We supply float sets to a large model aircraft maker and need a small hobby RC servo to steer the water rudder. Our customer reopens prices every year, so the servo must start at a cost that we can hold.

1. Volume is 100,000 a year. Aim for 6.50 US dollars each, ex works, with lead and arm.
2. It drops into a 24 x 12.5 mm cut-out in a 2 mm tray and is held by two M2 screws, 28 mm apart on the centreline. There is 18 mm of room below the tray's top face, 18 mm above it, and 36 mm of length on the tray; the arm may swing out beyond that.
3. It belongs to the 13 g class: at most 14.5 g without the lead.
4. At 6 V it gives 0.226 N m at stall and turns 60° in 0.10 s unloaded. It must hold 0.5 kg at 15 mm for long spells.
5. Steering uses 45° each way. The shortest and longest pulses together span 145°. Running into the end of travel at full stall must break nothing.
6. The arm takes 0.7 mm pushrod wire at 15 mm from the axis, with shorter settings down to 7 mm. Our spare arms fit a 21-tooth, 4.8 mm spline with an M2 screw.
7. Supply is 4.8 to 6.0 V from the receiver, at most 0.9 A stalled.
8. The lead is at least 550 mm long and ends in a JR-pattern plug for 0.64 mm pins at 2.54 mm pitch. A 10 N tug must not reach the electronics.
9. It lives in a float: constant spray, and sometimes a few minutes under 0.3 m of water.
10. The maker is a small-parts moulding and turning shop with an electronics bench. Its finest gear hob is module 0.3 and its smallest reamer is 2 mm.

## Design

**What the rudder asks**

1. Three load cases set the sizes.
   - Stall is 0.226 N m. The rod then pulls 0.226 / 0.015 = 15 N at the outer hole, but 0.226 / 0.007 = 32.3 N at the inner one, and 32.3 / cos 45° = 46 N there with the arm swung 45°. The inner hole therefore governs the bearings.
   - The lasting load is 0.5 × 9.81 × 0.015 = 0.074 N m, a third of stall.
   - The third case is full stall against the end stop.

**Fitting a gearbox over a 24 mm slot**

2. The motor stands upright at one end, with its pinion up. I buy a flat-sided brushed motor, 10 x 8 x 12 mm, giving 1.45 mN m and drawing 0.84 A at stall. Laid across the cut-out, its 12 mm body and shaft exceed 12.5 mm. Laid lengthwise, it needs a right-angle gear stage.

3. The gears stack on two shafts. The wheels are 9.0 to 9.6 mm across, so three side by side already pass 24 mm. The first and third gears run on a fixed 1 mm pin. The second runs free on the output's own spindle. The three axes stand at x = -5.6, -0.1 and 5.6 mm.

4. The case is 23 x 12 mm and 15.8 mm deep below the tabs. The potentiometer sits under the output and the board lies near the floor. One deck, moulded in the case, carries every lower shaft seat.

**Torque from teeth finer than the hob**

5. The ratio is 262:1, from 9:46, 10:47, 13:44 and 9:29 teeth. At an assumed 60% efficiency, 1.45 × 262 × 0.6 = 228 mN m. Free speed is 29,000 / 262 = 111 rpm, or 0.090 s for 60°, which leaves a tenth for gear drag. A 26,000 rpm winding would take 0.101 s before any drag. The faster one has a tenth fewer turns of the same wire, so the stall torque stays the same. The stall current rises from 0.75 to 0.75 × 29 / 26 = 0.84 A, and holding the rudder heats the motor about a tenth more.

6. Module 0.3 throughout would suit the hob, but with nine-tooth pinions the 5.7 mm centres give only 9:29 per stage. Four such stages give 108:1 and 94 mN m. The first three meshes are therefore module 0.2, and only the last is 0.3.

7. The compound gears and output gear are metal injection moulded in 420 stainless steel and hardened to 48 HRC. This avoids the hob limit, and makes wheel and pinion as one with no pressing together, which serves the price. Moulded acetal would be cheaper, but the last mesh carries 226 / 4.35 = 52 N. Over a 2.6 mm face at module 0.3 that is 67 MPa before any tooth-form factor, about all that acetal bears.

8. Pinions are shifted +0.4 and wheels -0.4. This reduces undercut on the small pinions and keeps the centres. The second gear's pinion has 13 teeth because a 10-tooth one has a 1.66 mm root, less than its 1.7 mm bore.

**Holding a shaft that is pulled from above**

9. The output runs in two brass bushes about 10 mm apart: 5 mm bore in the tower, 1.7 mm in the deck. Ball bearings would cut friction, but plain bushes serve the price at this slow speed. With the last mesh's 52 / cos 20° = 55 N and the rod's 46 N in their worst directions, the upper bush carries up to 104 N and the lower up to 42 N. That is 104 / (5 × 1.5) = 14 MPa and 42 / (1.67 × 1.7) = 15 MPa.

10. The spindle is slender. 42 N × 5.1 mm / 0.457 mm³ gives about 470 MPa at its root, against a yield of about 1,200 MPa. A 0.2 mm radius eases the corner, where the notch still makes about 850 MPa; fatigue under repeated stalls has to be worked out.

11. A push on the horn goes down through the second gear to a crescent seat on the deck. The potentiometer's shaft floats further than the output can move, so the sensor bears nothing.

12. A lug on the output gear meets two shoulders in the cover after 220° of travel. The pulses ask for 145° and the potentiometer covers 240°. At stall the lug presses with 226 / 3.9 = 58 N on 1.15 × 1.1 mm, or 46 MPa.

**A housing that keeps water out and centres in**

13. Case, cover and cap are PBT with 30% glass. ABS yields near the 46 MPa at the stops, and nylon swells in water and would move the gear centres. The walls round motor and tower are about 0.8 mm.

14. The cover seats on the case's rim alone and laps it by 0.5 mm. A 0.2 mm groove at the seam holds polyurethane lacquer. Two 8 mm screws enter from above at the motor end. At the tower end their heads would cut into the tower, so two 19 mm screws come from below.

15. A greased 5 x 0.6 mm O-ring seals the output, squeezed 18%. The horn screw's hole is blind. The cap is bonded in and flooded with lacquer, over its joint and the long screws' heads.

**Lead and electronics**

16. The 620 mm ribbon carries a moulded-on TPU grommet, whose flanges pass a tug to the end wall. A heat-shrink sleeve outside it eases the bend.

17. Motor tags and potentiometer legs are soldered straight into the board, so the lead's three wires are the only ones inside. The board has a controller, a 3.3 V regulator and a four-transistor bridge.

**Making**

- Case: injection moulded deck up, with the gate in the motor's seat. One jig finishes all three shaft seats, which holds the centres.
- Cover: injection moulded, parted at the seam. Cap: parted at its outer face. The main walls draft 0.5°, the tower's outside 1°.
- Steel gears: metal injection moulded and hardened. The compound gears' bores are drilled and broached; the output gear is tapped soft, then ground on both bearings in one holding.
- Bushes: turned brass. The 5 mm bore is reamed; the 1.7 mm bore is broached, being under the smallest reamer.
- Motor pinion: cut from drawn brass pinion wire, which also avoids the hob.
- Horn: moulded nylon. Grommet: TPU, moulded onto the lead. Label: die-cut PET film.
- Board: 0.8 mm FR4, assembled and coated on the electronics bench.
- Bought: motor, potentiometer, pin, O-ring, screws, ribbon, sleeve, plug, contacts and lacquer.

**Assembly and service**

1. Press the pinion onto the motor. Put the O-ring and then the output bush into the cover.
2. Mould the grommet onto the lead, shrink on the sleeve and solder the lead to the coated board.
3. Press the spindle bush into the deck, glue in the motor and set the pin.
4. Stack the three compound gears and the output gear, in grease.
5. Fit the cover and short screws, then the label and long screws.
6. Support the spline at neutral and press the potentiometer on from below.
7. Lower the board onto its ribs as the grommet slides into its notch. Solder, varnish and test.
8. Bond in the cap and lacquer the outside.
9. Fit the horn at neutral, then the plug.

Only the horn, its screw and the plug can be changed. A failed servo is replaced whole, which is the price of the sealing.

**Check against the brief**

1. Price: not costed; to be summed against 6.50 US dollars before release. One-piece moulded gears, plain bushes, drawn pinion wire and a motor of stock size serve it.
2. Bay: 32.6 of 36 mm over the tabs, 15.8 of 18 mm below the tray's top face and 15.6 of 18 mm above it to the horn screw's head, holes 28 mm apart; met. Case and grommet together measure nearly 24 mm, so the servo goes in tilted, lead first. That fit is to be tested.
3. Mass: 13 to 14 g by estimate, too near 14.5 g to call met; to be weighed.
4. Stall torque: 0.228 N m, but only at 60% efficiency and with 6 V at the motor. The lead's 26 AWG wires lose 0.85 × 2 × 0.62 × 0.134 = 0.14 V, leaving 0.223 N m: missed. Motor torque or ratio must rise before release; to be tested. Any extra torque also loads the arm and the stops. Speed: 10 / 111 = 0.090 s from the motor's free speed. 0.10 s needs 100 × 262 = 26,200 rpm, so gear drag may take 2,800 / 29,000 of the motor's stall torque, or 0.14 mN m; to be tested. Lasting load: motor heating to be tested.
5. Travel: 220° between stops, met. Stop strength: 46 MPa at stall; impact to be tested.
6. Arm and spline: five 0.8 mm holes from 7 to 15 mm, 21 teeth, M2; fit met. At stall the arm bears 15 × 11.5 / 4.9 = 35 MPa beside the hub, about all that soaked nylon stands: it must become thicker or glass-filled, then be tested wet.
7. Current: 0.84 A for the motor and about 0.01 A for the board, 0.85 A together, against 0.9 A; with 6% in hand on a scaled figure it isn't shown yet, and is to be tested on the winding as supplied. The board takes 4.8 to 6.0 V.
8. Lead: 620 mm and JR plug, met. The 10 N tug is to be tested.
9. Water: to be tested.
10. Shop limits: hob and reamer met; no tooth is hobbed and no bore under 2 mm is reamed. Sintering, hardening and grinding aren't among the maker's named trades, so it must confirm them or buy the gears.

Weak spots are the stall torque, the thin spindle, the nylon arm, which is near its limit at stall when wet, and the module 0.2 meshes, where running play costs tooth overlap; what remains has to be worked out. There is no brake, so the rudder holds only under power.

design.py (build123d, millimetres) builds the pieces and their assembly, and ends with product, the parts list, where each made piece names the folder of its shop programs. Its other words: bodies: what moves as one, the first standing still; joins: how the copies of a body hold; joints: a tree, each at 0 in the pose drawn; stops: copies that meet at the end of a range; couples: gears, screws, belts and cables; cables: drawn only; order: each copy with the way it comes from, and how far; show: about six seconds of the product at work; part_of: the larger machine; in_place: wound, tied or threaded where it sits; yearly: how many are made in a year; spec: the ratings, loads, sizes and flows of such a product; drives: what moves each axis; tools: tool points with their payload. Part 1 of 2:

FILE: design.py
"""13 g digital micro servo with metal gears, lacquered for use in a model aircraft's float."""

import math

from build123d import *


DRAFT = 0.5  # degrees, on the mouldings
KNURL_PRESS, BUSH_PRESS, SHAFT_PRESS, TANG_PRESS = 0.06, 0.03, 0.01, 0.03  # interference across: output bush, spindle bush, motor's shaft, sensor's tang
PLAY, END_FLOAT = 0.03, 0.05  # running clearance on the diameter, and under each gear
GLUE_GAP, LAP_PLAY = 0.1, 0.04  # across the glued pockets, and across the cover's lap
CHAMFER, LEAD_IN = 0.1, 0.3

# Case
CASE_PLASTIC = "PBT-GF30"  # it keeps its sizes in water
LENGTH, WIDTH, CORNER_R = 23, 12, 1.3  # at the foot of the case and of the cover
WALL, INSIDE_R = 0.9, 0.25
SEAM_Z, SEAM_GAP, FOOT_R = 15.8, 0.2, 0.7  # the seam is a groove that holds the lacquer
RIM_Z, SKIRT_T = 16.3, 0.45  # the cover seats on the rim alone, and its skirt laps it
LABEL_SCREWS = [(-10, side * 4.5) for side in (-1, 1)]  # from above, through the cover into the case
TOWER_SCREWS = [(9.8, side * 4.3) for side in (-1, 1)]  # from below, through the case into the cover
SCREW_D, SCREW_HEAD_D, SCREW_HEAD_H, SCREW_HOLE_D = 1.2, 2, 0.5, 1.3
SCREW_L, TOWER_SCREW_L = 8, 19
PILOT_D, PILOT_DEPTH, PILOT_POST_R, HOLE_POST_R = 1, 4, 1.4, 1.65  # the pilots narrow by their draft
RIB_T, RIB_REACH, RIB_XS, END_RIB_Y = 0.9, 0.6, (-0.9, 5.6), 1.6  # they hold motor and potentiometer, and seat the board

# Bottom cap, sunk and bonded in the foot of the case
CAP_Z, CAP_T, CAP_INSET, REBATE_Z, CAP_PAD_D = 0.15, 0.8, 0.8, 1.1, 1.8
TOWER_HEAD_Z = CAP_Z + SCREW_HEAD_H

# Cover
TOP_Z, SHOULDER_Z, TOWER_Z, PIN_BOSS_Z = 21.5, 25.5, 26, 26.6
TOWER_D, CROWN_D, LOBE_D, PIN_BOSS_D = 11, 9.4, 5.3, 2.6
EDGE_R, BLEND_R, FOOT_BLEND_R = 0.25, 0.4, 0.15
TAB_SPAN, TAB_W, TAB_T, TAB_R = 32.6, 11.6, 1.2, 0.9
MOUNT_PITCH, MOUNT_D = 28, 2.2
SCREW_SINK, SCREW_SINK_D = 0.4, 2.3
WHEEL_ROOM_D, TOWER_ROOM_D, LOBE_ROOM_D = 9.95, 9.45, 3.85  # at the seam
COLLAR_D, COLLAR_Z = 6.9, 26.3  # under the horn's hub, round the seal
LABEL_X, LABEL_L, LABEL_W, LABEL_T, LABEL_R = -5.8, 5.8, 7.8, 0.1, 0.5

# Gear train, 262:1: (module, pinion's teeth, wheel's teeth, wheel's face)
STAGES = [(0.2, 9, 46, 0.7), (0.2, 10, 47, 0.8), (0.2, 13, 44, 1.2), (0.3, 9, 29, 2.6)]
GEAR_STEEL = "stainless steel 420"  # wheel and pinion are moulded as one, since the finest hob is module 0.3
SHIFT = 0.4  # plus on pinions, minus on wheels
PRESSURE_ANGLE, BACKLASH = 20, 0.04  # the backlash comes off the wheels' teeth
WHEEL_GAP = 0.4  # between wheels that overlap; all end floats together use 0.25 of it
WHEEL_PHASE = [180 / STAGES[0][2], 0, 0]  # a gap faces a tooth in each mesh
PIN_D, PIN_L, PIN_DEPTH, PIN_END_GAP = 1, 12, 2.5, 0.3  # captive between blind holes in deck and cover
SPINDLE_BORE = 1.7  # of the second gear and of the spindle bush
CENTRES = [m * (small + large) / 2 for m, small, large, _ in STAGES]
RATIOS = [large / small for _, small, large, _ in STAGES]
OUTPUT_X = 5.6
PIN_X = OUTPUT_X - CENTRES[3]
MOTOR_X = PIN_X - CENTRES[0]

# Gear deck, moulded in the case
DECK_Z, THRUST_PAD_H, PIN_POST_D = 14.6, 0.1, 2.9
DECK_TOP_Z = DECK_Z + WALL
CRESCENT_D, CRESCENT_BORE, RECESS_H = 5, 3.2, 0.2  # the thrust seat, which stands in a recess under the second gear
SPINDLE_POST_D, POCKET_H = 6, 2

# Heights in the gear stack
WHEEL_Z = [DECK_TOP_Z + THRUST_PAD_H + END_FLOAT + sum(face + WHEEL_GAP for *_, face in STAGES[:k]) for k in range(4)]
OUTPUT_TOP_Z = WHEEL_Z[3] + STAGES[3][3]
TOWER_ROOF_Z = OUTPUT_TOP_Z + 4 * END_FLOAT
PINION_TOP_Z = [WHEEL_Z[2] - END_FLOAT, WHEEL_Z[3] - END_FLOAT, TOWER_ROOF_Z - 3 * END_FLOAT]
GEAR_BORE = [PIN_D + PLAY, SPINDLE_BORE, PIN_D + PLAY]

# Output gear, its two bushes, seal and stops
TRAVEL, COMMANDED = 220, 145  # degrees between the stops, and between the longest and the shortest pulse
LUG_ANGLE, LUG_INNER_R, LUG_R, LUG_H, LUG_GAP = 30, 3.3, 4.45, 1.3, 0.15
BUSH_BORE, BUSH_SEAT_D, BUSH_L = 5, 6.4, 2.9
BUSH_Z = OUTPUT_TOP_Z + 2 * END_FLOAT
STEP_D, STEP_ROOM_D = 5.2, 5.4  # the journal is ground down to a step as high as the lug, and the bush is counterbored over it
JOURNAL_D, SPINDLE_D, SPINDLE_ROOT_R = BUSH_BORE - PLAY, SPINDLE_BORE - PLAY, 0.2
SEAL_BORE, SEAL_CORD, GLAND_D, GLAND_L, LIP_D = 5, 0.6, 5.95, 0.75, 5.2  # O-ring 5 x 0.6: squeezed 18%, it fills 77% of the gland
GLAND_Z = BUSH_Z + BUSH_L
SPINDLE_SEAT_D, SPINDLE_BUSH_L, FLANGE_D, FLANGE_T = 3, 1.9, 4, 0.4
SPINDLE_BUSH_Z = DECK_TOP_Z - THRUST_PAD_H - SPINDLE_BUSH_L
TANG_FLAT, TANG_L = 1.3, 2.4  # one flat, so that the sensor goes on one way only
SPLINE_TEETH, SPLINE_D, SPLINE_ROOT_D, SPLINE_L, SPLINE_TIP_Z = 21, 4.8, 4.3, 3, 29.3  # the 21-tooth micro servo spline
HORN_THREAD, HORN_TAP_DRILL, HORN_TAP_DEPTH, HORN_HOLE_DEPTH = 2, 1.6, 4, 5

# Horn
HUB_D, HUB_H, HUB_WEB, HUB_HOLE_D = 7, 3.6, 0.8, 2.2
ARM_T, ARM_ROOT_W, ARM_TIP_R, ARM_BLEND_R = 1.5, 4.6, 1.9, 2
REACH, ARM_HOLES, ARM_HOLE_PITCH, ARM_HOLE_D = 15, 5, 2, 0.8
HORN_ANGLE = -90  # neutral, square to the case
HORN_TOP_Z = SPLINE_TIP_Z + HUB_WEB
HORN_SCREW_L, HORN_HEAD_D, HORN_HEAD_H = 4, 3, 1.3  # M2 with a small pan head, driven home

# Motor, flat-sided can of the M10 size
MOTOR_D, MOTOR_FLATS, MOTOR_L, MOTOR_SHAFT_D, MOTOR_SHAFT_L = 10, 8, 12, 1, 2.6
NOSE_D, NOSE_H, TAIL_D, TAIL_H = 4, 0.6, 3, 0.5
MOTOR_TAG_PITCH, MOTOR_TAG_W, MOTOR_TAG_L, TAG_T = 6.4, 0.8, 1.3, 0.2
MOTOR_PINION_L = 1.8  # pressed on until it is flush with the shaft's end

# Potentiometer with a hollow shaft
POT_D, POT_H, POT_KEY_W, POT_KEY_H = 8, 3.2, 1.4, 0.7
POT_Z = SPINDLE_BUSH_Z - END_FLOAT
POT_SHAFT_D, WIPER_D, WIPER_T, POT_FLOAT = 3, 6, 1, 0.2  # the shaft floats further than the output can move, so it bears nothing
POT_LEG_Y, POT_LEG_PITCH, POT_LEG_W, POT_LEG_L = -3.3, 1.4, 0.5, 8.9

# Control board
BOARD_X, BOARD_Z, BOARD_L, BOARD_W, BOARD_T, BOARD_CORNER = -1, 1.6, 18.2, 9.8, 0.8, 2.4
BOARD_TOP_Z = BOARD_Z + BOARD_T
BAY_W, BAY_DEPTH = 3.6, 0.8  # the lead dips through this bay in the board's end
MOTOR_HOLE_D, TAIL_HOLE_D, POT_HOLE_D = 1.1, 3.2, 0.8
LEAD_PAD_X, LEAD_PAD_L, LEAD_PAD_PITCH = 5.9, 1.8, 1.3
MOTOR_HOLES = [(MOTOR_X, side * MOTOR_TAG_PITCH / 2) for side in (1, -1)]
LEAD_PADS = [(LEAD_PAD_X, k * LEAD_PAD_PITCH) for k in (1, 0, -1)]  # ground, supply, signal
POT_HOLES = [(OUTPUT_X + k * POT_LEG_PITCH, POT_LEG_Y) for k in (-1, 0, 1)]  # 3.3 V, wiper, ground

# Lead, grommet and sleeve
WIRE_D, RIBBON_WEB = 1.1, 0.5
NOTCH_Z, NOTCH_W, NOTCH_H, NOTCH_R = 1.35, 4.2, 2, 0.5  # open toward the cap, and low enough to tilt into a 24 x 12.5 bay
GROMMET_LIP, GROMMET_FLANGE_T, NECK_SQUEEZE = 0.8, 1, 0.1
LEAD_Z = NOTCH_Z + NOTCH_H / 2
FLANGE_ROOM_W = NOTCH_W + 2 * GROMMET_LIP + GLUE_GAP
END_WALL_X = LENGTH / 2 - LEAD_Z * math.tan(math.radians(DRAFT))
SLEEVE_T, SLEEVE_EASE = 0.25, 0.2
SLEEVE = [(END_WALL_X + GROMMET_FLANGE_T, 0, LEAD_Z), (14, 0.1, 2.6), (15.8, 0.4, 3.2), (17.5, 0.8, 4)]  # its middle, as the lead bends it

# Plug, JR pattern: three sockets at 2.54 pitch for 0.64 square pins
PLUG_L, PLUG_W, PLUG_T, PLUG_PITCH, PLUG_PIN, PLUG_BEVEL = 14.5, 8, 2.7, 2.54, 0.64, 0.6
CAVITY, PLUG_NOSE, CONTACT_L = 1.7, 0.8, 10.5
LATCH_X, LATCH_L, LATCH_W, LATCH_SLIT = 6.2, 2.6, 1, 0.35
PLUG_XY, PLUG_TURN, PLUG_ROLL = (66.5, -10), -55, 28
PLUG_Z = (PLUG_W / 2 - PLUG_BEVEL) * math.sin(math.radians(PLUG_ROLL)) + PLUG_T / 2 * math.cos(math.radians(PLUG_ROLL))
PLUG_PLACE = Location((*PLUG_XY, PLUG_Z)) * Rot(Z=PLUG_TURN) * Rot(X=PLUG_ROLL)

# The 620 mm lead in its knotted coil: the ribbon's middle (x, y, z) and its twist from the level, in degrees
COIL = [
    (23, 1, 5.5, 0), (32, 1.5, 5, 0), (41, 2, 6, -15), (50.5, 2.5, 8.5, -15), (57, 2, 10.5, 5), (62.5, 1, 12, 50),
    (68, -1, 13.5, 55), (70.5, -4, 12, 80), (70, -7.5, 9.5, 110), (66, -10, 7, 120), (59.5, -11.5, 5, 110), (52, -12.5, 4, 115),
    (45, -13, 3, 160), (37.5, -12.5, 2, 220), (31.5, -11.5, 2, 260), (28.5, -7.5, 2, 275), (29, -2.5, 2, 265), (33, 1.5, 2.5, 225),
    (40, 5.5, 4.5, 180), (47.5, 9, 6.5, 140), (55, 11.5, 7.5, 105), (61.5, 11, 9, 80), (65.5, 9, 10, 65), (66.5, 4.5, 10, 75),
    (64, 0, 9, 95), (58, -5, 8, 120), (50.5, -8.5, 7, 150), (42.5, -11.5, 6.5, 185), (36.5, -12.5, 5.5, 260), (32, -11, 5, 345),
    (30, -7, 5, 360), (30, -2.5, 5.5, 350), (33.5, 1.5, 7, 350), (38.5, 5.5, 8.5, 375), (46, 9, 10, 375), (53.5, 11.5, 11, 345),
    (61, 12.5, 12, 295), (66.5, 10, 11.5, 275), (68.5, 5, 10.5, 250), (67, -1.5, 9.5, 265), (64, -9, 9.5, 280), (61, -16, 9, 285),
    (58, -22, 8, 270), (54.5, -26, 6.5, 255), (50, -27, 5.5, 250), (45, -25.5, 5.5, 260), (40.5, -21, 6.5, 250), (36.5, -15, 8, 240),
    (33.5, -8, 10.5, 235), (30.5, -0.5, 13.5, 235), (28, 6, 15, 235), (28.5, 12, 16.5, 240), (32, 16, 17, 235), (37.5, 16, 16.5, 245),
    (42, 11.5, 15.5, 290), (46, 4.5, 14.5, 310), (49.5, -3, 14.5, 310), (52.5, -10.5, 14, 310), (53.5, -17, 13.5, 305), (52, -22.5, 13, 295),
    (48, -25, 12, 285), (43, -24, 11, 275), (38.5, -20, 11.5, 265), (34.5, -14, 13, 260), (31, -7, 15, 260), (28, 0, 17, 265),
    (27.5, 6, 19, 270), (29, 9.5, 20, 270), (33.5, 11.5, 20.5, 240), (39, 10, 20, 225), (44, 6, 19.5, 195), (48.5, 0, 19, 145),
    (53.5, -6.5, 19, 120), (57, -13, 19, 105), (58.5, -19.5, 19.5, 85), (56.5, -25, 19.5, 70), (51.5, -28, 19, 70), (45, -27.5, 18, 65),
    (39, -25, 17, 55), (33.5, -21, 15.5, 55), (30, -15, 14.5, 55), (28.5, -8, 12.5, 65), (29.5, -0.5, 9.5, 70), (34.5, 6, 8, 75),
    (41, 10.5, 6, 70), (47, 9.5, 3.5, 100), (53.5, 5, 2.5, 120), (59, -1, 2.5, 130), (63.5, -5.5, 3, 130),
]

UP = (Align.CENTER, Align.CENTER, Align.MIN)
DOWN = (Align.CENTER, Align.CENTER, Align.MAX)


def polar(radius, degrees):
    return radius * math.cos(math.radians(degrees)), radius * math.sin(math.radians(degrees))


def tip_diameter(module, teeth, shift):
    return module * (teeth + 2 + 2 * shift)


def gear_outline(module, teeth, shift):
    """Involute spur teeth, the first centred on +x."""
    angle = math.radians(PRESSURE_ANGLE)
    pitch_r, tip_r = module * teeth / 2, tip_diameter(module, teeth, shift) / 2
    base_r, root_r = pitch_r * math.cos(angle), tip_r - 2.25 * module
    thickness = module * (math.pi / 2 + 2 * shift * math.tan(angle)) - (BACKLASH if shift < 0 else 0)

    def half_tooth(radius):
        slope = math.acos(min(base_r / radius, 1))
        return math.degrees(thickness / (2 * pitch_r) + math.tan(angle) - angle - math.tan(slope) + slope)

    start_r = max(base_r, root_r)
    flank = (start_r, (2 * start_r + tip_r) / 3, tip_r)
    pitch = 360 / teeth
    edges = []
    for k in range(teeth):
        at = k * pitch
        for side in (-1, 1):
            edges.append(Edge.make_three_point_arc(*(polar(r, at + side * half_tooth(r)) for r in flank)))
            if root_r < base_r:
                edges.append(Edge.make_line(*(polar(r, at + side * half_tooth(r)) for r in (root_r, base_r))))
        edges.append(Edge.make_three_point_arc(*(polar(tip_r, at + side * half_tooth(tip_r)) for side in (-1, 0, 1))))
        gap = pitch / 2 - half_tooth(root_r)
        edges.append(Edge.make_three_point_arc(*(polar(root_r, at + pitch / 2 + side * gap) for side in (-1, 0, 1))))
    return Face(Wire.combine(edges)[0])


def spline_outline(clearance=0):
    """The serrations that horn and output gear share."""
    pitch = 360 / SPLINE_TEETH
    tip_r, root_r = (SPLINE_D + clearance) / 2, (SPLINE_ROOT_D + clearance) / 2
    tooth = [(root_r, -0.4), (tip_r, -0.1), (tip_r, 0.1), (root_r, 0.4)]
    return Face(Wire.make_polygon([polar(r, (k + part) * pitch) for k in range(SPLINE_TEETH) for r, part in tooth]))


def sector(inner_r, outer_r, angle):
    """Part of a ring, centred on +x."""
    with BuildSketch() as outline:
        with BuildLine():
            outer = CenterArc((0, 0), outer_r, -angle / 2, angle)
            inner = CenterArc((0, 0), inner_r, -angle / 2, angle)
            Line(inner @ 0, outer @ 0)
            Line(inner @ 1, outer @ 1)
        make_face()
    return outline.sketch.face()


def flatted(diameter, flats):
    """A circle with two flats, which face along x."""
    with BuildSketch() as outline:
        Circle(diameter / 2)
        Rectangle(flats, diameter + 1, mode=Mode.INTERSECT)
    return outline.sketch.face()


def tang_outline(under=0):
    """The spindle's end, with its flat toward +x."""
    with BuildSketch() as outline:
        Circle((SPINDLE_D - under) / 2)
        with Locations((TANG_FLAT - SPINDLE_D / 2 - under / 2, 0)):
            Rectangle(SPINDLE_D, SPINDLE_D, align=(Align.MIN, Align.CENTER), mode=Mode.SUBTRACT)
    return outline.sketch.face()


def case_outline(inset=0, mode=Mode.ADD):
    """The plan of the case, drawn in all round."""
    return RectangleRounded(LENGTH - 2 * inset, WIDTH - 2 * inset, CORNER_R - inset, mode=mode)


def drawn_in(z):
    """How far the draft has drawn the case in at a height."""
    return z * math.tan(math.radians(DRAFT))


def level(z):
    return Plane.XY.offset(z)


def drafted_pin(diameter, height, mode=Mode.ADD):
    """An upright round that narrows from its foot by the draft; with a negative height it hangs."""
    return Cone(diameter / 2, diameter / 2 - drawn_in(abs(height)), abs(height), rotation=(180 * (height < 0), 0, 0), align=UP, mode=mode)


def circles_at(part, z, radius):
    """The round edges of one radius at one height."""
    return [e for e in part.edges().filter_by(GeomType.CIRCLE) if abs(e.center().Z - z) < 1e-3 and abs(e.radius - radius) < 0.06]


def lead_in(diameter, size=LEAD_IN, mode=Mode.ADD):
    """The mouth of a bore that is entered from below."""
    return Cone(diameter / 2 + size / 2, diameter / 2, size, align=UP, mode=mode)


def board_seats():
    """The plan of the six ribs whose ends seat the board."""
    side_y, end_x = WIDTH / 2 - WALL - drawn_in(DECK_Z) - RIB_REACH, MOTOR_X - (MOTOR_FLATS + GLUE_GAP) / 2
    with BuildSketch() as ribs:
        with Locations(*((x, side * (side_y + WALL / 2)) for x in RIB_XS for side in (-1, 1))):
            Rectangle(RIB_T, WALL)
        with Locations((end_x, END_RIB_Y), (end_x, -END_RIB_Y)):
            Rectangle(WALL + RIB_REACH / 2, RIB_T, align=(Align.MAX, Align.CENTER))
    return ribs.sketch


def base_outline(inset):
    """The plan of the cap, with the tongue that shuts the grommet's notch."""
    with BuildSketch() as outline:
        case_outline(CAP_INSET + inset)
        with Locations((END_WALL_X, 0)):
            Rectangle(WALL, NOTCH_W - 2 * inset, align=(Align.MAX, Align.CENTER))
    return outline.sketch


def case_room(stock=0):
    """The hollow under the deck, open toward the cap: posts, ribs and bosses hang in it"""
    seats, rebate, pocket_r = board_seats(), base_outline(0), (POT_D + GLUE_GAP) / 2
    with BuildPart() as room:
        with BuildSketch():
            case_outline(WALL)
        extrude(amount=DECK_Z, taper=DRAFT)
        fillet(room.edges().group_by(Axis.Z)[-1], INSIDE_R / 2)
        extrude(rebate, amount=REBATE_Z)
        # corner posts: two short ones take the screws from above, and the long screws pass through the others
        for places, radius, foot in ((LABEL_SCREWS, PILOT_POST_R, RIM_Z - PILOT_DEPTH - WALL), (TOWER_SCREWS, HOLE_POST_R, CAP_Z)):
            with Locations(*((x, y, DECK_Z) for x, y in places)):
                drafted_pin(2 * radius, foot - DECK_Z, Mode.SUBTRACT)
        # the motor's pocket scallops the long walls and two of the posts
        with BuildSketch(level(DECK_Z)):
            with Locations((MOTOR_X, 0)):
                add(flatted(MOTOR_D + GLUE_GAP, MOTOR_FLATS + GLUE_GAP))
        extrude(amount=-DECK_Z, taper=-DRAFT)
        with BuildSketch(level(DECK_Z)):
            add(seats)
        extrude(amount=BOARD_TOP_Z - DECK_Z, taper=DRAFT, mode=Mode.SUBTRACT)
        # the potentiometer's pocket: a rib across the case, and two that take its key
        with BuildSketch(level(DECK_Z)):
            with Locations((OUTPUT_X, 0)):
                Rectangle(RIB_T + 2 * CHAMFER, WIDTH)
            with Locations((OUTPUT_X + pocket_r, 0)):
                with GridLocations(0, POT_KEY_W + GLUE_GAP + RIB_T, 1, 2):
                    Rectangle(2 * WALL, RIB_T, align=(Align.MIN, Align.CENTER))
        extrude(amount=POT_Z - POCKET_H - DECK_Z, taper=DRAFT, mode=Mode.SUBTRACT)
        with Locations((OUTPUT_X, 0, POT_Z - POCKET_H)):
            Cylinder(pocket_r, POCKET_H, align=UP)
            lead_in(2 * pocket_r)
        # bosses for the gear pin and the spindle bush
        with Locations((PIN_X, 0, DECK_Z)):
            drafted_pin(PIN_POST_D, -PIN_DEPTH, Mode.SUBTRACT)
        with Locations((OUTPUT_X, 0, DECK_Z)):
            drafted_pin(SPINDLE_POST_D, POT_Z - DECK_Z, Mode.SUBTRACT)
        with Locations((OUTPUT_X, 0, POT_Z)):
            Cylinder(FLANGE_D / 2 + CHAMFER, SPINDLE_BUSH_Z + FLANGE_T - POT_Z, align=UP)
        with Locations((OUTPUT_X, 0, SPINDLE_BUSH_Z + FLANGE_T)):
            Cone(SPINDLE_SEAT_D / 2 + 2 * CHAMFER, SPINDLE_SEAT_D / 2 - stock, 2 * CHAMFER + stock, align=UP)
        with Locations((MOTOR_X, 0, DECK_Z)):
            lead_in(NOSE_D + PLAY)
        # the grommet's notch, and room for its inner flange between the posts
        with BuildSketch(Plane.YZ.offset(LENGTH / 2 - 2 * WALL)) as notch:
            Rectangle(NOTCH_W, NOTCH_Z + NOTCH_H, align=(Align.CENTER, Align.MIN))
            fillet(notch.vertices().group_by(Axis.Y)[-1], NOTCH_R)
        extrude(amount=3 * WALL)
        with Locations((END_WALL_X - WALL, 0)):
            Box(2 * GROMMET_FLANGE_T, FLANGE_ROOM_W, NOTCH_Z + NOTCH_H + GROMMET_LIP + 2 * NECK_SQUEEZE, align=(Align.MAX, Align.CENTER, Align.MIN))
        # the long screws' sinks, and the lower halves of their holes
        with Locations(*TOWER_SCREWS):
            Cylinder(SCREW_SINK_D / 2, TOWER_HEAD_Z, align=UP)
            drafted_pin(SCREW_HOLE_D + drawn_in(RIM_Z), RIM_Z / 2)
    return room.part


def make_case(stock=0):
    """The middle of the housing. Its deck carries motor, potentiometer, gear pin and spindle bush."""
    room, wheel_room_r = case_room(stock), tip_diameter(STAGES[0][0], STAGES[0][2], -SHIFT) / 2 + 2 * CHAMFER
    with BuildPart() as case:
        with BuildSketch():
            case_outline()
        extrude(amount=SEAM_Z - SEAM_GAP, taper=DRAFT)
        fillet(case.edges().group_by(Axis.Z)[0], FOOT_R)
        # the rim enters the cover's skirt, round a shallow well for the first gear
        with BuildSketch(level(SEAM_Z - SEAM_GAP)):
            case_outline(SKIRT_T + LAP_PLAY / 2)
        extrude(amount=RIM_Z - SEAM_Z + SEAM_GAP)
        chamfer(case.edges().group_by(Axis.Z)[-1], CHAMFER)
        with BuildSketch(level(DECK_TOP_Z)):
            Rectangle(LENGTH - 2 * (SKIRT_T + WALL), WIDTH - 2 * (SKIRT_T + WALL))
            with Locations(*LABEL_SCREWS, *TOWER_SCREWS):
                Circle(HOLE_POST_R, mode=Mode.SUBTRACT)
            with Locations((PIN_X, 0)):
                Circle(wheel_room_r)
        extrude(amount=RIM_Z - DECK_TOP_Z, mode=Mode.SUBTRACT)
        # thrust seats: a pad under the first gear, and a crescent beside it under the second gear and the output
        with Locations((PIN_X, 0, DECK_TOP_Z)):
            Cylinder(PIN_POST_D / 2, THRUST_PAD_H, align=UP)
        with BuildSketch(level(DECK_TOP_Z)):
            with Locations((OUTPUT_X, 0)):
                Circle(CRESCENT_D / 2)
                Circle(CRESCENT_BORE / 2, mode=Mode.SUBTRACT)
            with Locations((PIN_X, 0)):
                Circle(wheel_room_r, mode=Mode.SUBTRACT)
        extrude(amount=WHEEL_Z[1] + RECESS_H - END_FLOAT - DECK_TOP_Z)
        add(room, mode=Mode.SUBTRACT)
        # the three shaft seats; the motor's is moulded shut, since the gate lies there
        with Locations((PIN_X, 0, DECK_TOP_Z + THRUST_PAD_H)):
            CounterSinkHole(PIN_D / 2 - stock, PIN_D / 2 + 1.5 * CHAMFER, PIN_DEPTH + THRUST_PAD_H, 60)
        with Locations((OUTPUT_X, 0, DECK_TOP_Z)):
            Cylinder(SPINDLE_SEAT_D / 2 - stock, SPINDLE_BUSH_L, align=DOWN, mode=Mode.SUBTRACT)
        if not stock:
            with Locations((MOTOR_X, 0, DECK_TOP_Z)):
                Cylinder((NOSE_D + PLAY) / 2, WALL, align=DOWN, mode=Mode.SUBTRACT)
        with Locations(level(RIM_Z)):
            with Locations(*LABEL_SCREWS):
                drafted_pin(PILOT_D, -PILOT_DEPTH, Mode.SUBTRACT)
                Cone(PILOT_D / 2 - CHAMFER, SCREW_HOLE_D / 2, LEAD_IN, align=DOWN, mode=Mode.SUBTRACT)
            with Locations(*TOWER_SCREWS):
                drafted_pin(SCREW_HOLE_D + drawn_in(RIM_Z), -RIM_Z / 2, Mode.SUBTRACT)
    return case.part


def make_bottom_cap():
    """Its pads hold the board on the case's ribs, and its sill squeezes the grommet in the notch. Its outside is z = 0"""
    outline, seats = base_outline(GLUE_GAP / 2), board_seats()
    with BuildPart() as cap:
        extrude(outline, amount=CAP_T)
        chamfer(cap.edges().group_by(Axis.Z)[-1].filter_by(lambda e: abs(e.center().Y) > NOTCH_W / 2 or e.center().X < 0), 2 * CHAMFER)
        with BuildSketch(level(CAP_T)):
            with Locations(*(rib.center() for rib in seats.faces())):
                Circle(CAP_PAD_D / 2)
            case_outline(WALL + 2 * CHAMFER, Mode.INTERSECT)
        extrude(amount=BOARD_Z - CAP_Z - CAP_T)
        with Locations((END_WALL_X, 0, CAP_T)):
            Box(WALL, NOTCH_W - GLUE_GAP, NOTCH_Z - CAP_Z - CAP_T, align=(Align.MAX, Align.CENTER, Align.MIN))
        # two corners are cut round the long screws' posts
        with BuildSketch():
            with Locations(*TOWER_SCREWS):
                Circle(HOLE_POST_R - drawn_in(DECK_Z) + GLUE_GAP / 2)
            Rectangle(LENGTH, FLANGE_ROOM_W - GLUE_GAP, mode=Mode.SUBTRACT)
        extrude(amount=CAP_T, mode=Mode.SUBTRACT)
    return cap.part


def cover_room():
    """The gearbox inside the cover, from the seam at z = 0"""
    rim, ceiling, roof = RIM_Z - SEAM_Z, TOP_Z - WALL - SEAM_Z, TOWER_ROOF_Z - SEAM_Z
    track = sector(BUSH_BORE / 2, LUG_R + LUG_GAP, TRAVEL + LUG_ANGLE)
    with BuildPart() as room:
        with BuildSketch():
            case_outline(WALL)
        extrude(amount=ceiling, taper=DRAFT)
        fillet(room.edges().group_by(Axis.Z)[-1], INSIDE_R)
        # corner posts: the short screws pass through two, and the long ones end in the others
        with BuildSketch():
            for places, radius in ((LABEL_SCREWS, HOLE_POST_R), (TOWER_SCREWS, PILOT_POST_R)):
                with Locations(*places):
                    Circle(radius)
        extrude(amount=ceiling, taper=-DRAFT, mode=Mode.SUBTRACT)
        with BuildSketch():
            case_outline(SKIRT_T)
        extrude(amount=rim)
        with BuildSketch():
            case_outline(SKIRT_T - CHAMFER)
        extrude(amount=2 * CHAMFER, taper=30)
        with Locations(level(rim)):
            with Locations(*TOWER_SCREWS):
                drafted_pin(PILOT_D, PILOT_DEPTH)
                lead_in(PILOT_D)
        # room for the second wheel, the output gear and the last pinion
        for x, diameter, height in ((OUTPUT_X, WHEEL_ROOM_D, WHEEL_Z[2] - SEAM_Z), (OUTPUT_X, TOWER_ROOM_D, roof), (PIN_X, LOBE_ROOM_D, roof)):
            with Locations((x, 0)):
                drafted_pin(diameter, height)
        # the lug's track; its two ends are the stops
        with BuildSketch(level(roof)):
            with Locations((OUTPUT_X, 0)):
                add(track)
        extrude(amount=LUG_H, taper=DRAFT)
        # the bush's seat, and over its shoulder the O-ring's gland
        with Locations((OUTPUT_X, 0, roof)):
            Cylinder(BUSH_SEAT_D / 2, GLAND_Z - TOWER_ROOF_Z, align=UP)
            lead_in(BUSH_SEAT_D)
        with Locations((OUTPUT_X, 0, GLAND_Z - SEAM_Z)):
            Cylinder(GLAND_D / 2, GLAND_L, align=UP)
            lead_in(GLAND_D, 1.5 * CHAMFER)
        with Locations((PIN_X, 0, roof)):
            Cylinder((PIN_D + PLAY) / 2, DECK_TOP_Z - PIN_DEPTH + PIN_L + PIN_END_GAP - TOWER_ROOF_Z, align=UP)
            lead_in(PIN_D + PLAY, 2 * LEAD_IN)
    return room.part


def tab_blend():
    """The round in the corner between the tabs and the cover's ends."""
    with BuildPart() as blend:
        Box(TAB_SPAN, 2 * WIDTH, TAB_T, align=UP)
        with BuildSketch():
            case_outline()
        extrude(amount=TAB_T + 2 * BLEND_R, taper=DRAFT)
        fillet(blend.faces().filter_by_position(Axis.Z, TAB_T - 0.01, TAB_T + 0.01)[0].inner_wires()[0].edges(), BLEND_R)
        Box(LENGTH + 4 * BLEND_R, TAB_W - 3 * EDGE_R, TAB_T + BLEND_R, align=UP, mode=Mode.INTERSECT)
    return blend.part


def make_cover():
    top, shoulder, room, blend = TOP_Z - SEAM_Z, SHOULDER_Z - SEAM_Z, cover_room(), tab_blend()
    with BuildPart() as cover:
        with BuildSketch():
            case_outline()
        extrude(amount=top, taper=DRAFT)
        fillet(cover.edges().group_by(Axis.Z)[-1], EDGE_R)
        # gear tower: the large lobe over the output gear, the small one over the last pinion
        with BuildPart() as tower:
            for x, diameter in ((OUTPUT_X, TOWER_D), (PIN_X, LOBE_D)):
                with Locations((x, 0, top)):
                    Cone(diameter / 2, diameter / 2 - (shoulder - top) * math.tan(math.radians(2 * DRAFT)), shoulder - top, align=UP, rotation=(0, 0, 180 * (x > PIN_X)))
            fillet([e for e in tower.edges() if top + 1 < e.center().Z < shoulder - 1], 2 * BLEND_R)
            fillet(tower.edges().group_by(Axis.Z)[-1], BLEND_R)
        fillet(cover.faces().filter_by_position(Axis.Z, top - 0.01, top + 0.01)[0].inner_wires()[0].edges(), FOOT_BLEND_R)
        # on the tower stand the pin's boss, and the crown with its collar
        with Locations((PIN_X, 0, shoulder)):
            Cylinder(PIN_BOSS_D / 2, PIN_BOSS_Z - SHOULDER_Z, align=UP)
        fillet(cover.edges().group_by(Axis.Z)[-1] + circles_at(cover.part, shoulder, PIN_BOSS_D / 2), BLEND_R)
        with BuildPart() as crown:
            with Locations((OUTPUT_X, 0, shoulder)):
                Cylinder(CROWN_D / 2, TOWER_Z - SHOULDER_Z, align=UP)
                fillet(crown.edges().group_by(Axis.Z)[-1], EDGE_R)
                Cylinder(COLLAR_D / 2, COLLAR_Z - SHOULDER_Z, align=UP)
        # mounting tabs
        with BuildPart() as tabs:
            with BuildSketch():
                RectangleRounded(TAB_SPAN, TAB_W, TAB_R)
                with GridLocations(MOUNT_PITCH, 0, 2, 1):
                    Circle(MOUNT_D / 2, mode=Mode.SUBTRACT)
            extrude(amount=TAB_T)
            fillet(tabs.edges().group_by(Axis.Z)[-1], EDGE_R)
        add(blend)
        add(room, mode=Mode.SUBTRACT)
        with Locations((OUTPUT_X, 0, shoulder)):
            Cylinder(LIP_D / 2, COLLAR_Z - SHOULDER_Z, align=UP, mode=Mode.SUBTRACT)
        with Locations(level(top)):
            with Locations(*LABEL_SCREWS):
                Hole(SCREW_SINK_D / 2, SCREW_SINK)
                drafted_pin(SCREW_HOLE_D + 2 * drawn_in(top), -top, Mode.SUBTRACT)
    return cover.part


def ribbon_section():
    """Three wires and the webs between them."""
    with BuildSketch() as ribbon:
        with GridLocations(WIRE_D, 0, 3, 1):
            Circle(WIRE_D / 2)
        Rectangle(2 * WIRE_D, RIBBON_WEB)
    return ribbon.sketch.face()


def make_grommet():
    """Moulded onto the ribbon, which it seals and anchors; square flanges take the end wall, whose face is x = 0"""
    ribbon, neck_h = ribbon_section(), NOTCH_H + 2 * NECK_SQUEEZE
    with BuildPart() as grommet:
        with BuildSketch(Plane.YZ):
            RectangleRounded(NOTCH_W + 2 * NECK_SQUEEZE, neck_h, NOTCH_R / 2)
        extrude(amount=-WALL)
        # the outer flange also laps the cap below, and the inner one the wall above
        for start, way in ((0, 1), (-WALL, -1)):
            with BuildSketch(Plane.YZ.offset(start)):
                with Locations((0, -way * GROMMET_LIP / 2)):
                    RectangleRounded(NOTCH_W + 2 * GROMMET_LIP, neck_h + GROMMET_LIP, NOTCH_R)
            extrude(amount=way * GROMMET_FLANGE_T)
        with BuildSketch(Plane.YZ):
            add(ribbon)
        extrude(amount=WALL + GROMMET_FLANGE_T, both=True, mode=Mode.SUBTRACT)
    return grommet.part


def make_lead_sleeve():
    """Heat-shrink that keeps the lead from kinking at the grommet; drawn where it lies."""
    with BuildPart() as sleeve:
        for wall, mode in ((SLEEVE_T, Mode.ADD), (0, Mode.SUBTRACT)):
            for middle in SLEEVE:
                with BuildSketch(Plane(middle, x_dir=(0, 1, 0), z_dir=(1, 0, 0))):
                    SlotOverall(3 * WIRE_D + SLEEVE_EASE + 2 * wall, WIRE_D + SLEEVE_EASE + 2 * wall)
            loft(mode=mode)
    return sleeve.part


def make_seam_lacquer():
    """It fills the groove under the cover's skirt."""
    with BuildPart() as bead:
        with BuildSketch():
            case_outline(drawn_in(SEAM_Z))
            case_outline(SKIRT_T + LAP_PLAY / 2, Mode.SUBTRACT)
        extrude(amount=-SEAM_GAP)
    return bead.part


def make_screw_lacquer():
    """It fills the sink round a screw's head."""
    with BuildPart() as ring:
        Cylinder(SCREW_SINK_D / 2, SCREW_SINK, align=UP)
        Hole(SCREW_HEAD_D / 2)
    return ring.part


def make_base_lacquer():
    """It floods the foot of the case, over the cap, its joint and the long screws' heads"""
    outline = base_outline(0)
    with BuildPart() as pool:
        extrude(outline, amount=CAP_Z)
    return pool.part


def make_label():
    with BuildPart() as label:
        with BuildSketch():
            RectangleRounded(LABEL_L, LABEL_W, LABEL_R)
        extrude(amount=LABEL_T)
    return label.part


def make_output_bush():
    """The output's upper bearing; its top shuts the O-ring's gland. The knurl on its outside is drawn smooth"""
    outer_r, bore_r, room_r = (BUSH_SEAT_D + KNURL_PRESS) / 2, BUSH_BORE / 2, STEP_ROOM_D / 2
    with BuildPart() as bush:
        with BuildSketch(Plane.XZ):
            Polygon((room_r + CHAMFER, 0), (outer_r, 0), (outer_r, BUSH_L - LEAD_IN), (outer_r - CHAMFER, BUSH_L), (bore_r, BUSH_L),
                    (bore_r, LUG_H + CHAMFER), (room_r, LUG_H), (room_r, CHAMFER), align=None)
        revolve(axis=Axis.Z)
    return bush.part


def make_spindle_bush():
    """The output's lower bearing, pressed into the deck from below up to its flange"""
    outer_r, bore_r = (SPINDLE_SEAT_D + BUSH_PRESS) / 2, SPINDLE_BORE / 2
    with BuildPart() as bush:
        with BuildSketch(Plane.XZ):
            Polygon((bore_r, 0), (FLANGE_D / 2, 0), (FLANGE_D / 2, FLANGE_T), (outer_r, FLANGE_T), (outer_r, SPINDLE_BUSH_L - LEAD_IN), (outer_r - CHAMFER, SPINDLE_BUSH_L),
                    (bore_r + 2 * CHAMFER, SPINDLE_BUSH_L), (bore_r, SPINDLE_BUSH_L - 2 * CHAMFER), align=None)
        revolve(axis=Axis.Z)
    return bush.part


def make_shaft_seal():
    with BuildPart() as ring:
        Torus((SEAL_BORE + SEAL_CORD) / 2, SEAL_CORD / 2)
    return ring.part


def break_tips(tip_r, z, size):
    """Chamfers the upper ends of a ring of teeth, so that they slide into mesh."""
    with BuildPart() as ring:
        with BuildSketch(Plane.XZ):
            Polygon((tip_r - size, z), (tip_r + CHAMFER, z - size - CHAMFER), (tip_r + CHAMFER, z), align=None)
        revolve(axis=Axis.Z)
    return ring.part


def compound_gear(k, bored=True):
    """The wheel of stage k, from z = 0, under the pinion of the next"""
    (wheel_module, _, wheel_teeth, face), (pinion_module, pinion_teeth, _, _) = STAGES[k], STAGES[k + 1]
    wheel, pinion = gear_outline(wheel_module, wheel_teeth, -SHIFT), gear_outline(pinion_module, pinion_teeth, SHIFT)
    top, bore_r, on_spindle = PINION_TOP_Z[k] - WHEEL_Z[k], GEAR_BORE[k] / 2, GEAR_BORE[k] == SPINDLE_BORE
    tips = break_tips(tip_diameter(pinion_module, pinion_teeth, SHIFT) / 2, top, 2 * CHAMFER)
    with BuildPart() as gear:
        with BuildSketch():
            add(wheel, rotation=WHEEL_PHASE[k])
        extrude(amount=face)
        with BuildSketch(level(face)):
            add(pinion)
        extrude(amount=top - face)
        add(tips, mode=Mode.SUBTRACT)
        # the shaft enters the second gear from above, and the others from below
        if on_spindle:
            Cylinder(CRESCENT_D / 2 + CHAMFER, RECESS_H, align=UP, mode=Mode.SUBTRACT)
            with Locations((0, 0, top)):
                Cone(bore_r, bore_r + SPINDLE_ROOT_R, LEAD_IN, align=DOWN, mode=Mode.SUBTRACT)
        else:
            lead_in(GEAR_BORE[k], mode=Mode.SUBTRACT)
        if bored:
            Hole(bore_r)
    return gear.part


def make_first_gear():
    return compound_gear(0)


def make_second_gear():
    return compound_gear(1)


def make_third_gear():
    return compound_gear(2)


def make_motor_pinion():
    """Its teeth are drawn, not hobbed"""
    module, teeth, _, _ = STAGES[0]
    outline, bore_r = gear_outline(module, teeth, SHIFT), (MOTOR_SHAFT_D - SHAFT_PRESS) / 2
    tips = break_tips(tip_diameter(module, teeth, SHIFT) / 2, MOTOR_PINION_L, LEAD_IN)
    with BuildPart() as pinion:
        extrude(outline, amount=MOTOR_PINION_L, dir=(0, 0, 1))
        add(tips, mode=Mode.SUBTRACT)
        Hole(bore_r)
        Cone(bore_r + 1.5 * CHAMFER, bore_r, 1.5 * CHAMFER, align=UP, mode=Mode.SUBTRACT)
    return pinion.part


def make_output_gear(stock=0, tapped=True):
    """Spindle, gear, stop lug, journal and spline in one; the spindle is the second gear's axle and ends in the sensor's tang"""
    module, _, teeth, face = STAGES[3]
    tip, neck, tang = SPLINE_TIP_Z - WHEEL_Z[3], SPLINE_TIP_Z - SPLINE_L - WHEEL_Z[3], POT_Z - POT_FLOAT / 2 - WHEEL_Z[3]
    outline, spline, lug = gear_outline(module, teeth, -SHIFT), spline_outline(), sector(LUG_INNER_R, LUG_R, LUG_ANGLE)
    tips = break_tips(SPLINE_D / 2, tip, 2 * CHAMFER)
    with BuildPart() as gear:
        extrude(outline, amount=face, dir=(0, 0, 1))
        with BuildSketch(level(face)):
            add(lug)
            Circle(STEP_D / 2)
        extrude(amount=LUG_H)
        # the journal's end tapers, to lead it into bush and O-ring
        with Locations((0, 0, face)):
            Cylinder(JOURNAL_D / 2 + stock, neck - LEAD_IN - face, align=UP)
        with Locations((0, 0, neck)):
            Cone(JOURNAL_D / 2 + stock, SPLINE_D / 2 + PLAY / 2, LEAD_IN, align=DOWN)
        with BuildSketch(level(tip)):
            add(spline, rotation=HORN_ANGLE)
        extrude(amount=-SPLINE_L)
        add(tips, mode=Mode.SUBTRACT)
        Cylinder(SPINDLE_D / 2 + stock, TANG_L - tang, align=DOWN)
        fillet(circles_at(gear.part, 0, SPINDLE_D / 2 + stock), SPINDLE_ROOT_R)
        chamfer(gear.edges().group_by(Axis.Z)[0], LEAD_IN + stock)
        with BuildSketch(Plane.XZ):
            flat_x, end = TANG_FLAT - SPINDLE_D / 2, tang - TANG_L
            Polygon((SPINDLE_D, tang), (flat_x, tang), (flat_x, end + LEAD_IN), (flat_x - LEAD_IN / 2, end), (SPINDLE_D, end), align=None)
        extrude(amount=SPINDLE_D, both=True, mode=Mode.SUBTRACT)
        # the screw hole is blind, so that no water passes down the shaft
        with Locations((0, 0, tip)):
            Hole(HORN_TAP_DRILL / 2, HORN_HOLE_DEPTH)
            if tapped:
                Hole(HORN_THREAD / 2, HORN_TAP_DEPTH)
    return gear.part


def make_horn():
    """Single arm along +x; the top face is z = 0."""
    spline = spline_outline(clearance=0.02)
    with BuildPart() as horn:
        with BuildSketch() as plan:
            Circle(HUB_D / 2)
            Polygon((0, -ARM_ROOT_W / 2), (REACH, -ARM_TIP_R), (REACH, ARM_TIP_R), (0, ARM_ROOT_W / 2), align=None)
            fillet(plan.vertices().filter_by_position(Axis.X, 0, HUB_D / 2), ARM_BLEND_R)
            with Locations((REACH, 0)):
                Circle(ARM_TIP_R)
        extrude(amount=-ARM_T)
        with BuildSketch(level(-ARM_T)):
            Circle(HUB_D / 2)
        extrude(amount=ARM_T - HUB_H, taper=DRAFT)
        fillet(horn.edges().group_by(Axis.Z)[-1], EDGE_R)
        with BuildSketch(level(-HUB_WEB)):
            add(spline)
        extrude(amount=HUB_WEB - HUB_H, mode=Mode.SUBTRACT)
        with Locations((0, 0, -HUB_H)):
            Cone(SPLINE_D / 2 + CHAMFER, SPLINE_ROOT_D / 2 - CHAMFER, 0.45, align=UP, mode=Mode.SUBTRACT)
        Hole(HUB_HOLE_D / 2)
        with Locations(*((REACH - k * ARM_HOLE_PITCH, 0) for k in range(ARM_HOLES))):
            Hole(ARM_HOLE_D / 2)
    return horn.part


def board_outline():
    """Its corners are cut at the motor's end, and the other end has the lead's bay."""
    left, right, edge = BOARD_X - BOARD_L / 2, BOARD_X + BOARD_L / 2, BOARD_W / 2
    half = [(right - BAY_DEPTH, BAY_W / 2), (right, BAY_W / 2 + BAY_DEPTH), (right, edge), (left + BOARD_CORNER, edge), (left, edge - BOARD_CORNER)]
    return half + [(x, -y) for x, y in reversed(half)]


def make_control_board():
    with BuildPart() as board:
        with BuildSketch():
            Polygon(*board_outline(), align=None)
        extrude(amount=BOARD_T)
        for places, diameter in ((MOTOR_HOLES, MOTOR_HOLE_D), ([(MOTOR_X, 0)], TAIL_HOLE_D), (POT_HOLES, POT_HOLE_D)):
            with Locations(*places):
                Hole(diameter / 2)
    return board.part


def make_motor_can():
    """The front face is z = 0."""
    section = flatted(MOTOR_D, MOTOR_FLATS)
    with BuildPart() as can:
        extrude(section, amount=MOTOR_L, dir=(0, 0, -1))
        fillet(can.edges().group_by(Axis.Z)[-1], BLEND_R)
        Cylinder(NOSE_D / 2, NOSE_H, align=UP)
        with Locations((0, 0, -MOTOR_L)):
            Cylinder(TAIL_D / 2, TAIL_H, align=DOWN)
            with GridLocations(0, MOTOR_TAG_PITCH, 1, 2):
                Box(MOTOR_TAG_W, TAG_T, MOTOR_TAG_L, align=DOWN)
        with Locations((0, 0, NOSE_H)):
            Cylinder((MOTOR_SHAFT_D + PLAY) / 2, MOTOR_L + NOSE_H, align=DOWN, mode=Mode.SUBTRACT)
    return can.part


def make_motor_rotor():
    with BuildPart() as rotor:
        with Locations((0, 0, MOTOR_SHAFT_L)):
            Cylinder(MOTOR_SHAFT_D / 2, MOTOR_SHAFT_L + MOTOR_L - PLAY, align=DOWN)
        chamfer(rotor.edges().group_by(Axis.Z)[-1], CHAMFER)
    return rotor.part


def make_potentiometer():
    """The face that seats under the deck is z = 0; its three legs stand in the board."""
    with BuildPart() as body:
        Cylinder(POT_D / 2, POT_H, align=DOWN)
        chamfer(body.edges().group_by(Axis.Z)[-1], LEAD_IN)
        with Locations((POT_D / 2, 0, -LEAD_IN)):
            Box(2 * POT_KEY_H, POT_KEY_W, POT_H / 2, align=DOWN)
        with Locations((0, POT_LEG_Y, -POT_H)):
            with GridLocations(POT_LEG_PITCH, 0, 3, 1):
                Box(POT_LEG_W, POT_LEG_W / 2, POT_LEG_L, align=DOWN)
        with Locations((0, 0, -POT_H / 2)):
            Cylinder((WIPER_D + POT_FLOAT) / 2, WIPER_T + 2 * POT_FLOAT, mode=Mode.SUBTRACT)
        Hole((POT_SHAFT_D + POT_FLOAT) / 2)
    return body.part


def make_potentiometer_shaft():
    """A hollow plastic rotor, pressed onto the spindle's tang until it is flush; it turns the wiper without play."""
    socket, mouth = tang_outline(TANG_PRESS), -POT_FLOAT
    with BuildPart() as shaft:
        with Locations((0, 0, mouth)):
            Cylinder(POT_SHAFT_D / 2, POT_H - POT_FLOAT, align=DOWN)
        with Locations((0, 0, -POT_H / 2)):
            Cylinder(WIPER_D / 2, WIPER_T)  # wiper carrier
        extrude(socket, amount=POT_H, dir=(0, 0, -1), mode=Mode.SUBTRACT)
        with Locations((0, 0, mouth)):
            Cone(SPINDLE_D / 2 - LEAD_IN, SPINDLE_D / 2 + 2 * CHAMFER, LEAD_IN + 2 * CHAMFER, align=DOWN, mode=Mode.SUBTRACT)
    return shaft.part


def make_gear_pin():
    with BuildPart() as pin:
        Cylinder(PIN_D / 2, PIN_L, align=UP)
        chamfer(pin.edges().filter_by(GeomType.CIRCLE), 2 * CHAMFER)
    return pin.part


def pan_head_screw(diameter, length, head_d, head_h, tip_d, tip_l):
    """Cross-recessed; the face that bears is z = 0."""
    with BuildPart() as screw:
        with BuildSketch(Plane.XZ):
            with BuildLine():
                Polyline(((head_d - head_h) / 2, head_h), (0, head_h), (0, -length), (tip_d / 2, -length), (diameter / 2, tip_l - length), (diameter / 2, 0), (head_d / 2, 0), (head_d / 2, head_h / 2))
                TangentArc((head_d / 2, head_h / 2), ((head_d - head_h) / 2, head_h), tangent=(0, 1))
            make_face()
        revolve(axis=Axis.Z)
        for plane in (Plane.XZ, Plane.YZ):
            with BuildSketch(plane):
                Polygon((-0.3 * head_d, head_h), (-0.1 * head_d, 0.3 * head_h), (0.1 * head_d, 0.3 * head_h), (0.3 * head_d, head_h), align=None)
            extrude(amount=0.07 * head_d, both=True, mode=Mode.SUBTRACT)
    return screw.part


def make_case_screw():
    return pan_head_screw(SCREW_D, SCREW_L, SCREW_HEAD_D, SCREW_HEAD_H, SCREW_D / 2, SCREW_D / 2)


def make_tower_screw():
    return pan_head_screw(SCREW_D, TOWER_SCREW_L, SCREW_HEAD_D, SCREW_HEAD_H, SCREW_D / 2, SCREW_D / 2)


def make_horn_screw():
    return pan_head_screw(HORN_THREAD, HORN_SCREW_L, HORN_HEAD_D, HORN_HEAD_H, 1.5, 0.25)


def make_plug_housing():
    """The wires enter at x = 0, and the plug points along +x."""
    with BuildPart() as housing:
        with BuildSketch(Plane.YZ) as section:
            Rectangle(PLUG_W, PLUG_T)
            chamfer(section.vertices().group_by(Axis.Y)[0], PLUG_BEVEL)  # the bevels key it in the receiver
        extrude(amount=PLUG_L)
        chamfer(housing.edges().group_by(Axis.X)[-1], 2 * CHAMFER)
        with BuildSketch(Plane.YZ):
            with GridLocations(PLUG_PITCH, 0, 3, 1):
                Rectangle(CAVITY, CAVITY)
        extrude(amount=PLUG_L - PLUG_NOSE, mode=Mode.SUBTRACT)
        with BuildSketch(Plane.YZ.offset(PLUG_L)):
            with GridLocations(PLUG_PITCH, 0, 3, 1):
                Rectangle(2 * PLUG_PIN, 2 * PLUG_PIN)
        extrude(amount=-PLUG_NOSE, taper=15, mode=Mode.SUBTRACT)
        # a latch finger over each contact
        with BuildSketch(level(PLUG_T / 2)):
            with Locations((LATCH_X, 0)):
                with GridLocations(0, PLUG_PITCH, 1, 3):
                    Rectangle(LATCH_L + LATCH_W, LATCH_W + 2 * LATCH_SLIT, align=(Align.MIN, Align.CENTER))
                    Rectangle(LATCH_L, LATCH_W, align=(Align.MIN, Align.CENTER), mode=Mode.SUBTRACT)
        extrude(amount=-PLUG_T / 2, mode=Mode.SUBTRACT)
    return housing.part


def make_plug_contact():
    """Crimp barrel and socket, placed as in the housing"""
    front = PLUG_L - PLUG_NOSE
    with BuildPart() as contact:
        with BuildSketch(Plane.YZ.offset(front)):
            Rectangle(CAVITY, CAVITY)
            Rectangle(PLUG_PIN, PLUG_PIN, mode=Mode.SUBTRACT)
        extrude(amount=LATCH_X + LATCH_L - front)
        with BuildSketch(Plane.YZ.offset(front - CONTACT_L)):
            Circle(WIRE_D / 2 + TAG_T)
            Circle(WIRE_D / 2, mode=Mode.SUBTRACT)
        extrude(amount=LATCH_X + LATCH_L - front + CONTACT_L)
    return contact.part

if __name__ == "__main__":
    case_screw, tower_screw, screw_lacquer, plug_contact = make_case_screw(), make_tower_screw(), make_screw_lacquer(), make_plug_contact()
    top_places = [Location((x, y, TOP_Z - SCREW_SINK)) for x, y in LABEL_SCREWS]
    tower_places = [Location((x, y, TOWER_HEAD_Z), (180, 0, 0)) for x, y in TOWER_SCREWS]
    assembly = Compound(children=[
        Location((0, 0, 0)) * make_case(),  # Case-1
        Location((0, 0, SEAM_Z)) * make_cover(),  # Cover-1
        Location((0, 0, CAP_Z)) * make_bottom_cap(),  # Bottom cap-1
        Location((END_WALL_X, 0, LEAD_Z)) * make_grommet(),  # Grommet-1
        Location((0, 0, 0)) * make_lead_sleeve(),  # Lead sleeve-1
        Location((LABEL_X, 0, TOP_Z)) * make_label(),  # Label-1
        Location((OUTPUT_X, 0, BUSH_Z)) * make_output_bush(),  # Output bush-1
        Location((OUTPUT_X, 0, GLAND_Z + GLAND_L / 2)) * make_shaft_seal(),  # Shaft seal-1
        Location((OUTPUT_X, 0, SPINDLE_BUSH_Z)) * make_spindle_bush(),  # Spindle bush-1
        Location((PIN_X, 0, DECK_TOP_Z - PIN_DEPTH)) * make_gear_pin(),  # Gear pin-1
        Location((0, 0, BOARD_Z)) * make_control_board(),  # Control board-1
        Location((MOTOR_X, 0, DECK_Z)) * make_motor_can(),  # Motor can-1
        Location((MOTOR_X, 0, DECK_Z)) * make_motor_rotor(),  # Motor rotor-1
        Location((MOTOR_X, 0, DECK_Z + MOTOR_SHAFT_L - MOTOR_PINION_L)) * make_motor_pinion(),  # Motor pinion-1
        Location((PIN_X, 0, WHEEL_Z[0])) * make_first_gear(),  # First gear-1
        Location((OUTPUT_X, 0, WHEEL_Z[1])) * make_second_gear(),  # Second gear-1
        Location((PIN_X, 0, WHEEL_Z[2])) * make_third_gear(),  # Third gear-1
        Location((OUTPUT_X, 0, WHEEL_Z[3])) * make_output_gear(),  # Output gear-1
        Location((OUTPUT_X, 0, POT_Z)) * make_potentiometer(),  # Potentiometer-1
        Location((OUTPUT_X, 0, POT_Z)) * make_potentiometer_shaft(),  # Potentiometer shaft-1
        Location((OUTPUT_X, 0, HORN_TOP_Z), (0, 0, HORN_ANGLE)) * make_horn(),  # Horn-1
        Location((OUTPUT_X, 0, HORN_TOP_Z)) * make_horn_screw(),  # Horn screw-1
        *[place * case_screw for place in top_places],  # Case screw
        *[place * tower_screw for place in tower_places],  # Tower screw
        Location((0, 0, SEAM_Z)) * make_seam_lacquer(),  # Seam lacquer-1
        *[place * screw_lacquer for place in top_places],  # Screw lacquer
        Location((0, 0, 0)) * make_base_lacquer(),  # Base lacquer-1
        PLUG_PLACE * make_plug_housing(),  # Plug housing-1
        *[PLUG_PLACE * Location((0, k * PLUG_PITCH, 0)) * plug_contact for k in (-1, 0, 1)],  # Plug contact
    ])

MOTOR = "brushed DC micro motor M10, flat can 10 x 8 x 12, 1 mm shaft, 6 V, 29000 rpm, 1.45 mN m and 0.84 A at stall"
POT = "servo potentiometer 8 mm, 5k linear carbon track, 240 degrees, hollow shaft for a flatted 1.7 mm spindle, long solder legs"
PLUG = "JR servo plug, three crimp sockets at 2.54 pitch, 3 A"
LACQUER = {"material": "polyurethane resin", "finish": "clear"}
STALL_TORQUE = 0.226  # N m, 2.3 kg cm
GREY = "#6f6d6c plastic"


def hinge(name, x, z):
    return {"name": name, "type": "hinge", "on": "case", "moves": name, "at": [x, 0, z], "axis": [0, 0, 1]}


def from_above(copies, travel):
    return {"put": copies, "from": [0, 0, 1], "travel": travel}


def from_below(copies, travel):
    return {"put": copies, "from": [0, 0, -1], "travel": travel}


def tapping_screw(length, grams):
    return {"bought": f"thin-head tapping screw for plastics {SCREW_D} x {length}, cross recess No. 0, nickel plated", "material": "steel, nickel plated", "finish": "nickel", "grams": grams,
            "threads": [{"male": True, "d": SCREW_D, "pitch": -0.4, "from": [0, 0, 0], "to": [0, 0, -length]}]}


def on_case(point, way):
    return ["case", [round(v, 3) for v in point], [round(v, 3) for v in way]]


def lead_wire(side, colour):
    """One wire of the ribbon, from its pad on the board through grommet, sleeve and coil to its contact; side 1 is ground, -1 signal."""
    pad_x, pad_y = LEAD_PADS[1 - side]
    through = [on_case((x, pad_y, BOARD_TOP_Z + WIRE_D / 2), (1, 0, 0)) for x in (pad_x, pad_x + LEAD_PAD_L / 2)]
    through += [on_case((x, side * WIRE_D, LEAD_Z), (1, 0, 0)) for x in (END_WALL_X - WALL - GROMMET_FLANGE_T, SLEEVE[0][0])]
    sleeve = [Vector(row[:3]) for row in (*SLEEVE, COIL[0])]
    through += [on_case(here + Vector(0, side * WIRE_D, 0), (after - before).normalized()) for before, here, after in zip(sleeve, sleeve[1:], sleeve[2:])]
    plug = Plane(PLUG_PLACE)
    middle = [Vector(SLEEVE[-1]), *(Vector(row[:3]) for row in COIL), plug.origin]
    for before, here, after, (*_, twist) in zip(middle, middle[1:], middle[2:], COIL):
        way = ((after - here).normalized() + (here - before).normalized()).normalized()
        left = Vector(0, 0, 1).cross(way).normalized()
        across = left.rotate(Axis((0, 0, 0), way), -twist)
        through.append(on_case(here + across * side * WIRE_D, way))
    barrel_x = PLUG_L - PLUG_NOSE - CONTACT_L
    through += [on_case(plug.from_local_coords((x, -side * PLUG_PITCH, 0)), plug.x_dir) for x in (0, barrel_x + WIRE_D)]
    return {"d": WIRE_D, "finish": f"{colour} plastic", "through": through}


product = {
    "name": "13 g coated digital micro servo",
    "yearly": 100000,
    "pieces": {
        "Case": {"folder": "case", "material": CASE_PLASTIC, "finish": GREY},
        "Cover": {"folder": "cover", "material": CASE_PLASTIC, "finish": GREY},
        "Bottom cap": {"folder": "bottom_cap", "material": CASE_PLASTIC, "finish": GREY},
        "Grommet": {"folder": "grommet", "material": "TPU", "finish": "black rubber"},
        "Label": {"folder": "label", "material": "PET", "finish": "#2a262b plastic"},
        "Output bush": {"folder": "output_bush", "material": "brass C360", "finish": "brass"},
        "Spindle bush": {"folder": "spindle_bush", "material": "brass C360", "finish": "brass"},
        "Control board": {"folder": "control_board", "material": "FR4", "finish": "green plastic"},
        "Motor pinion": {"folder": "motor_pinion", "material": "brass C360", "finish": "brass"},
        "First gear": {"folder": "first_gear", "material": GEAR_STEEL, "finish": "stainless steel"},
        "Second gear": {"folder": "second_gear", "material": GEAR_STEEL, "finish": "stainless steel"},
        "Third gear": {"folder": "third_gear", "material": GEAR_STEEL, "finish": "stainless steel"},
        "Output gear": {"folder": "output_gear", "material": GEAR_STEEL, "finish": "stainless steel"},
        "Horn": {"folder": "horn", "material": "PA6", "finish": "#e8e6e6 plastic"},
        "Motor can": {"bought": MOTOR, "material": "steel, nickel plated", "finish": "nickel", "grams": 3.9},
        "Motor rotor": {"bought": MOTOR, "material": "steel", "finish": "steel", "grams": 0.1},
        "Potentiometer": {"bought": POT, "material": "PBT", "finish": "black plastic", "grams": 0.5},
        "Potentiometer shaft": {"bought": POT, "material": "acetal (POM)", "finish": "white plastic", "grams": 0.06},
        "Gear pin": {"bought": "hardened and ground pin 1 h6 x 12, stainless steel", "material": "hardened stainless steel, 55 HRC", "finish": "ground steel", "grams": 0.07},
        "Shaft seal": {"bought": f"ORING {SEAL_BORE}x{SEAL_CORD}", "material": "rubber NBR", "finish": "black rubber"},
        "Case screw": tapping_screw(SCREW_L, 0.07),
        "Tower screw": tapping_screw(TOWER_SCREW_L, 0.15),
        "Horn screw": {"bought": "small pan head screw M2 x 4, head 3 mm, cross recess, nickel plated, with locking patch", "material": "steel, nickel plated", "finish": "nickel", "grams": 0.14,
                       "threads": [{"male": True, "d": HORN_THREAD, "pitch": 0.4, "from": [0, 0, 0], "to": [0, 0, -HORN_SCREW_L]}]},
        "Lead sleeve": {"bought": "adhesive-lined heat-shrink sleeve 4.8 x 6, soft", "material": "rubber EPDM", "finish": "black rubber", "grams": 0.02},
        # the whole closed servo is lacquered, lead exit included; the film is drawn only where it pools and seals
        "Seam lacquer": {"bought": "clear two-part polyurethane resin, brushed into the seam", **LACQUER, "grams": 0.01},
        "Screw lacquer": {"bought": "clear two-part polyurethane resin, a drop on a screw's head", **LACQUER, "grams": 0.001},
        "Base lacquer": {"bought": "clear two-part polyurethane resin, poured over the cap", **LACQUER, "grams": 0.04},
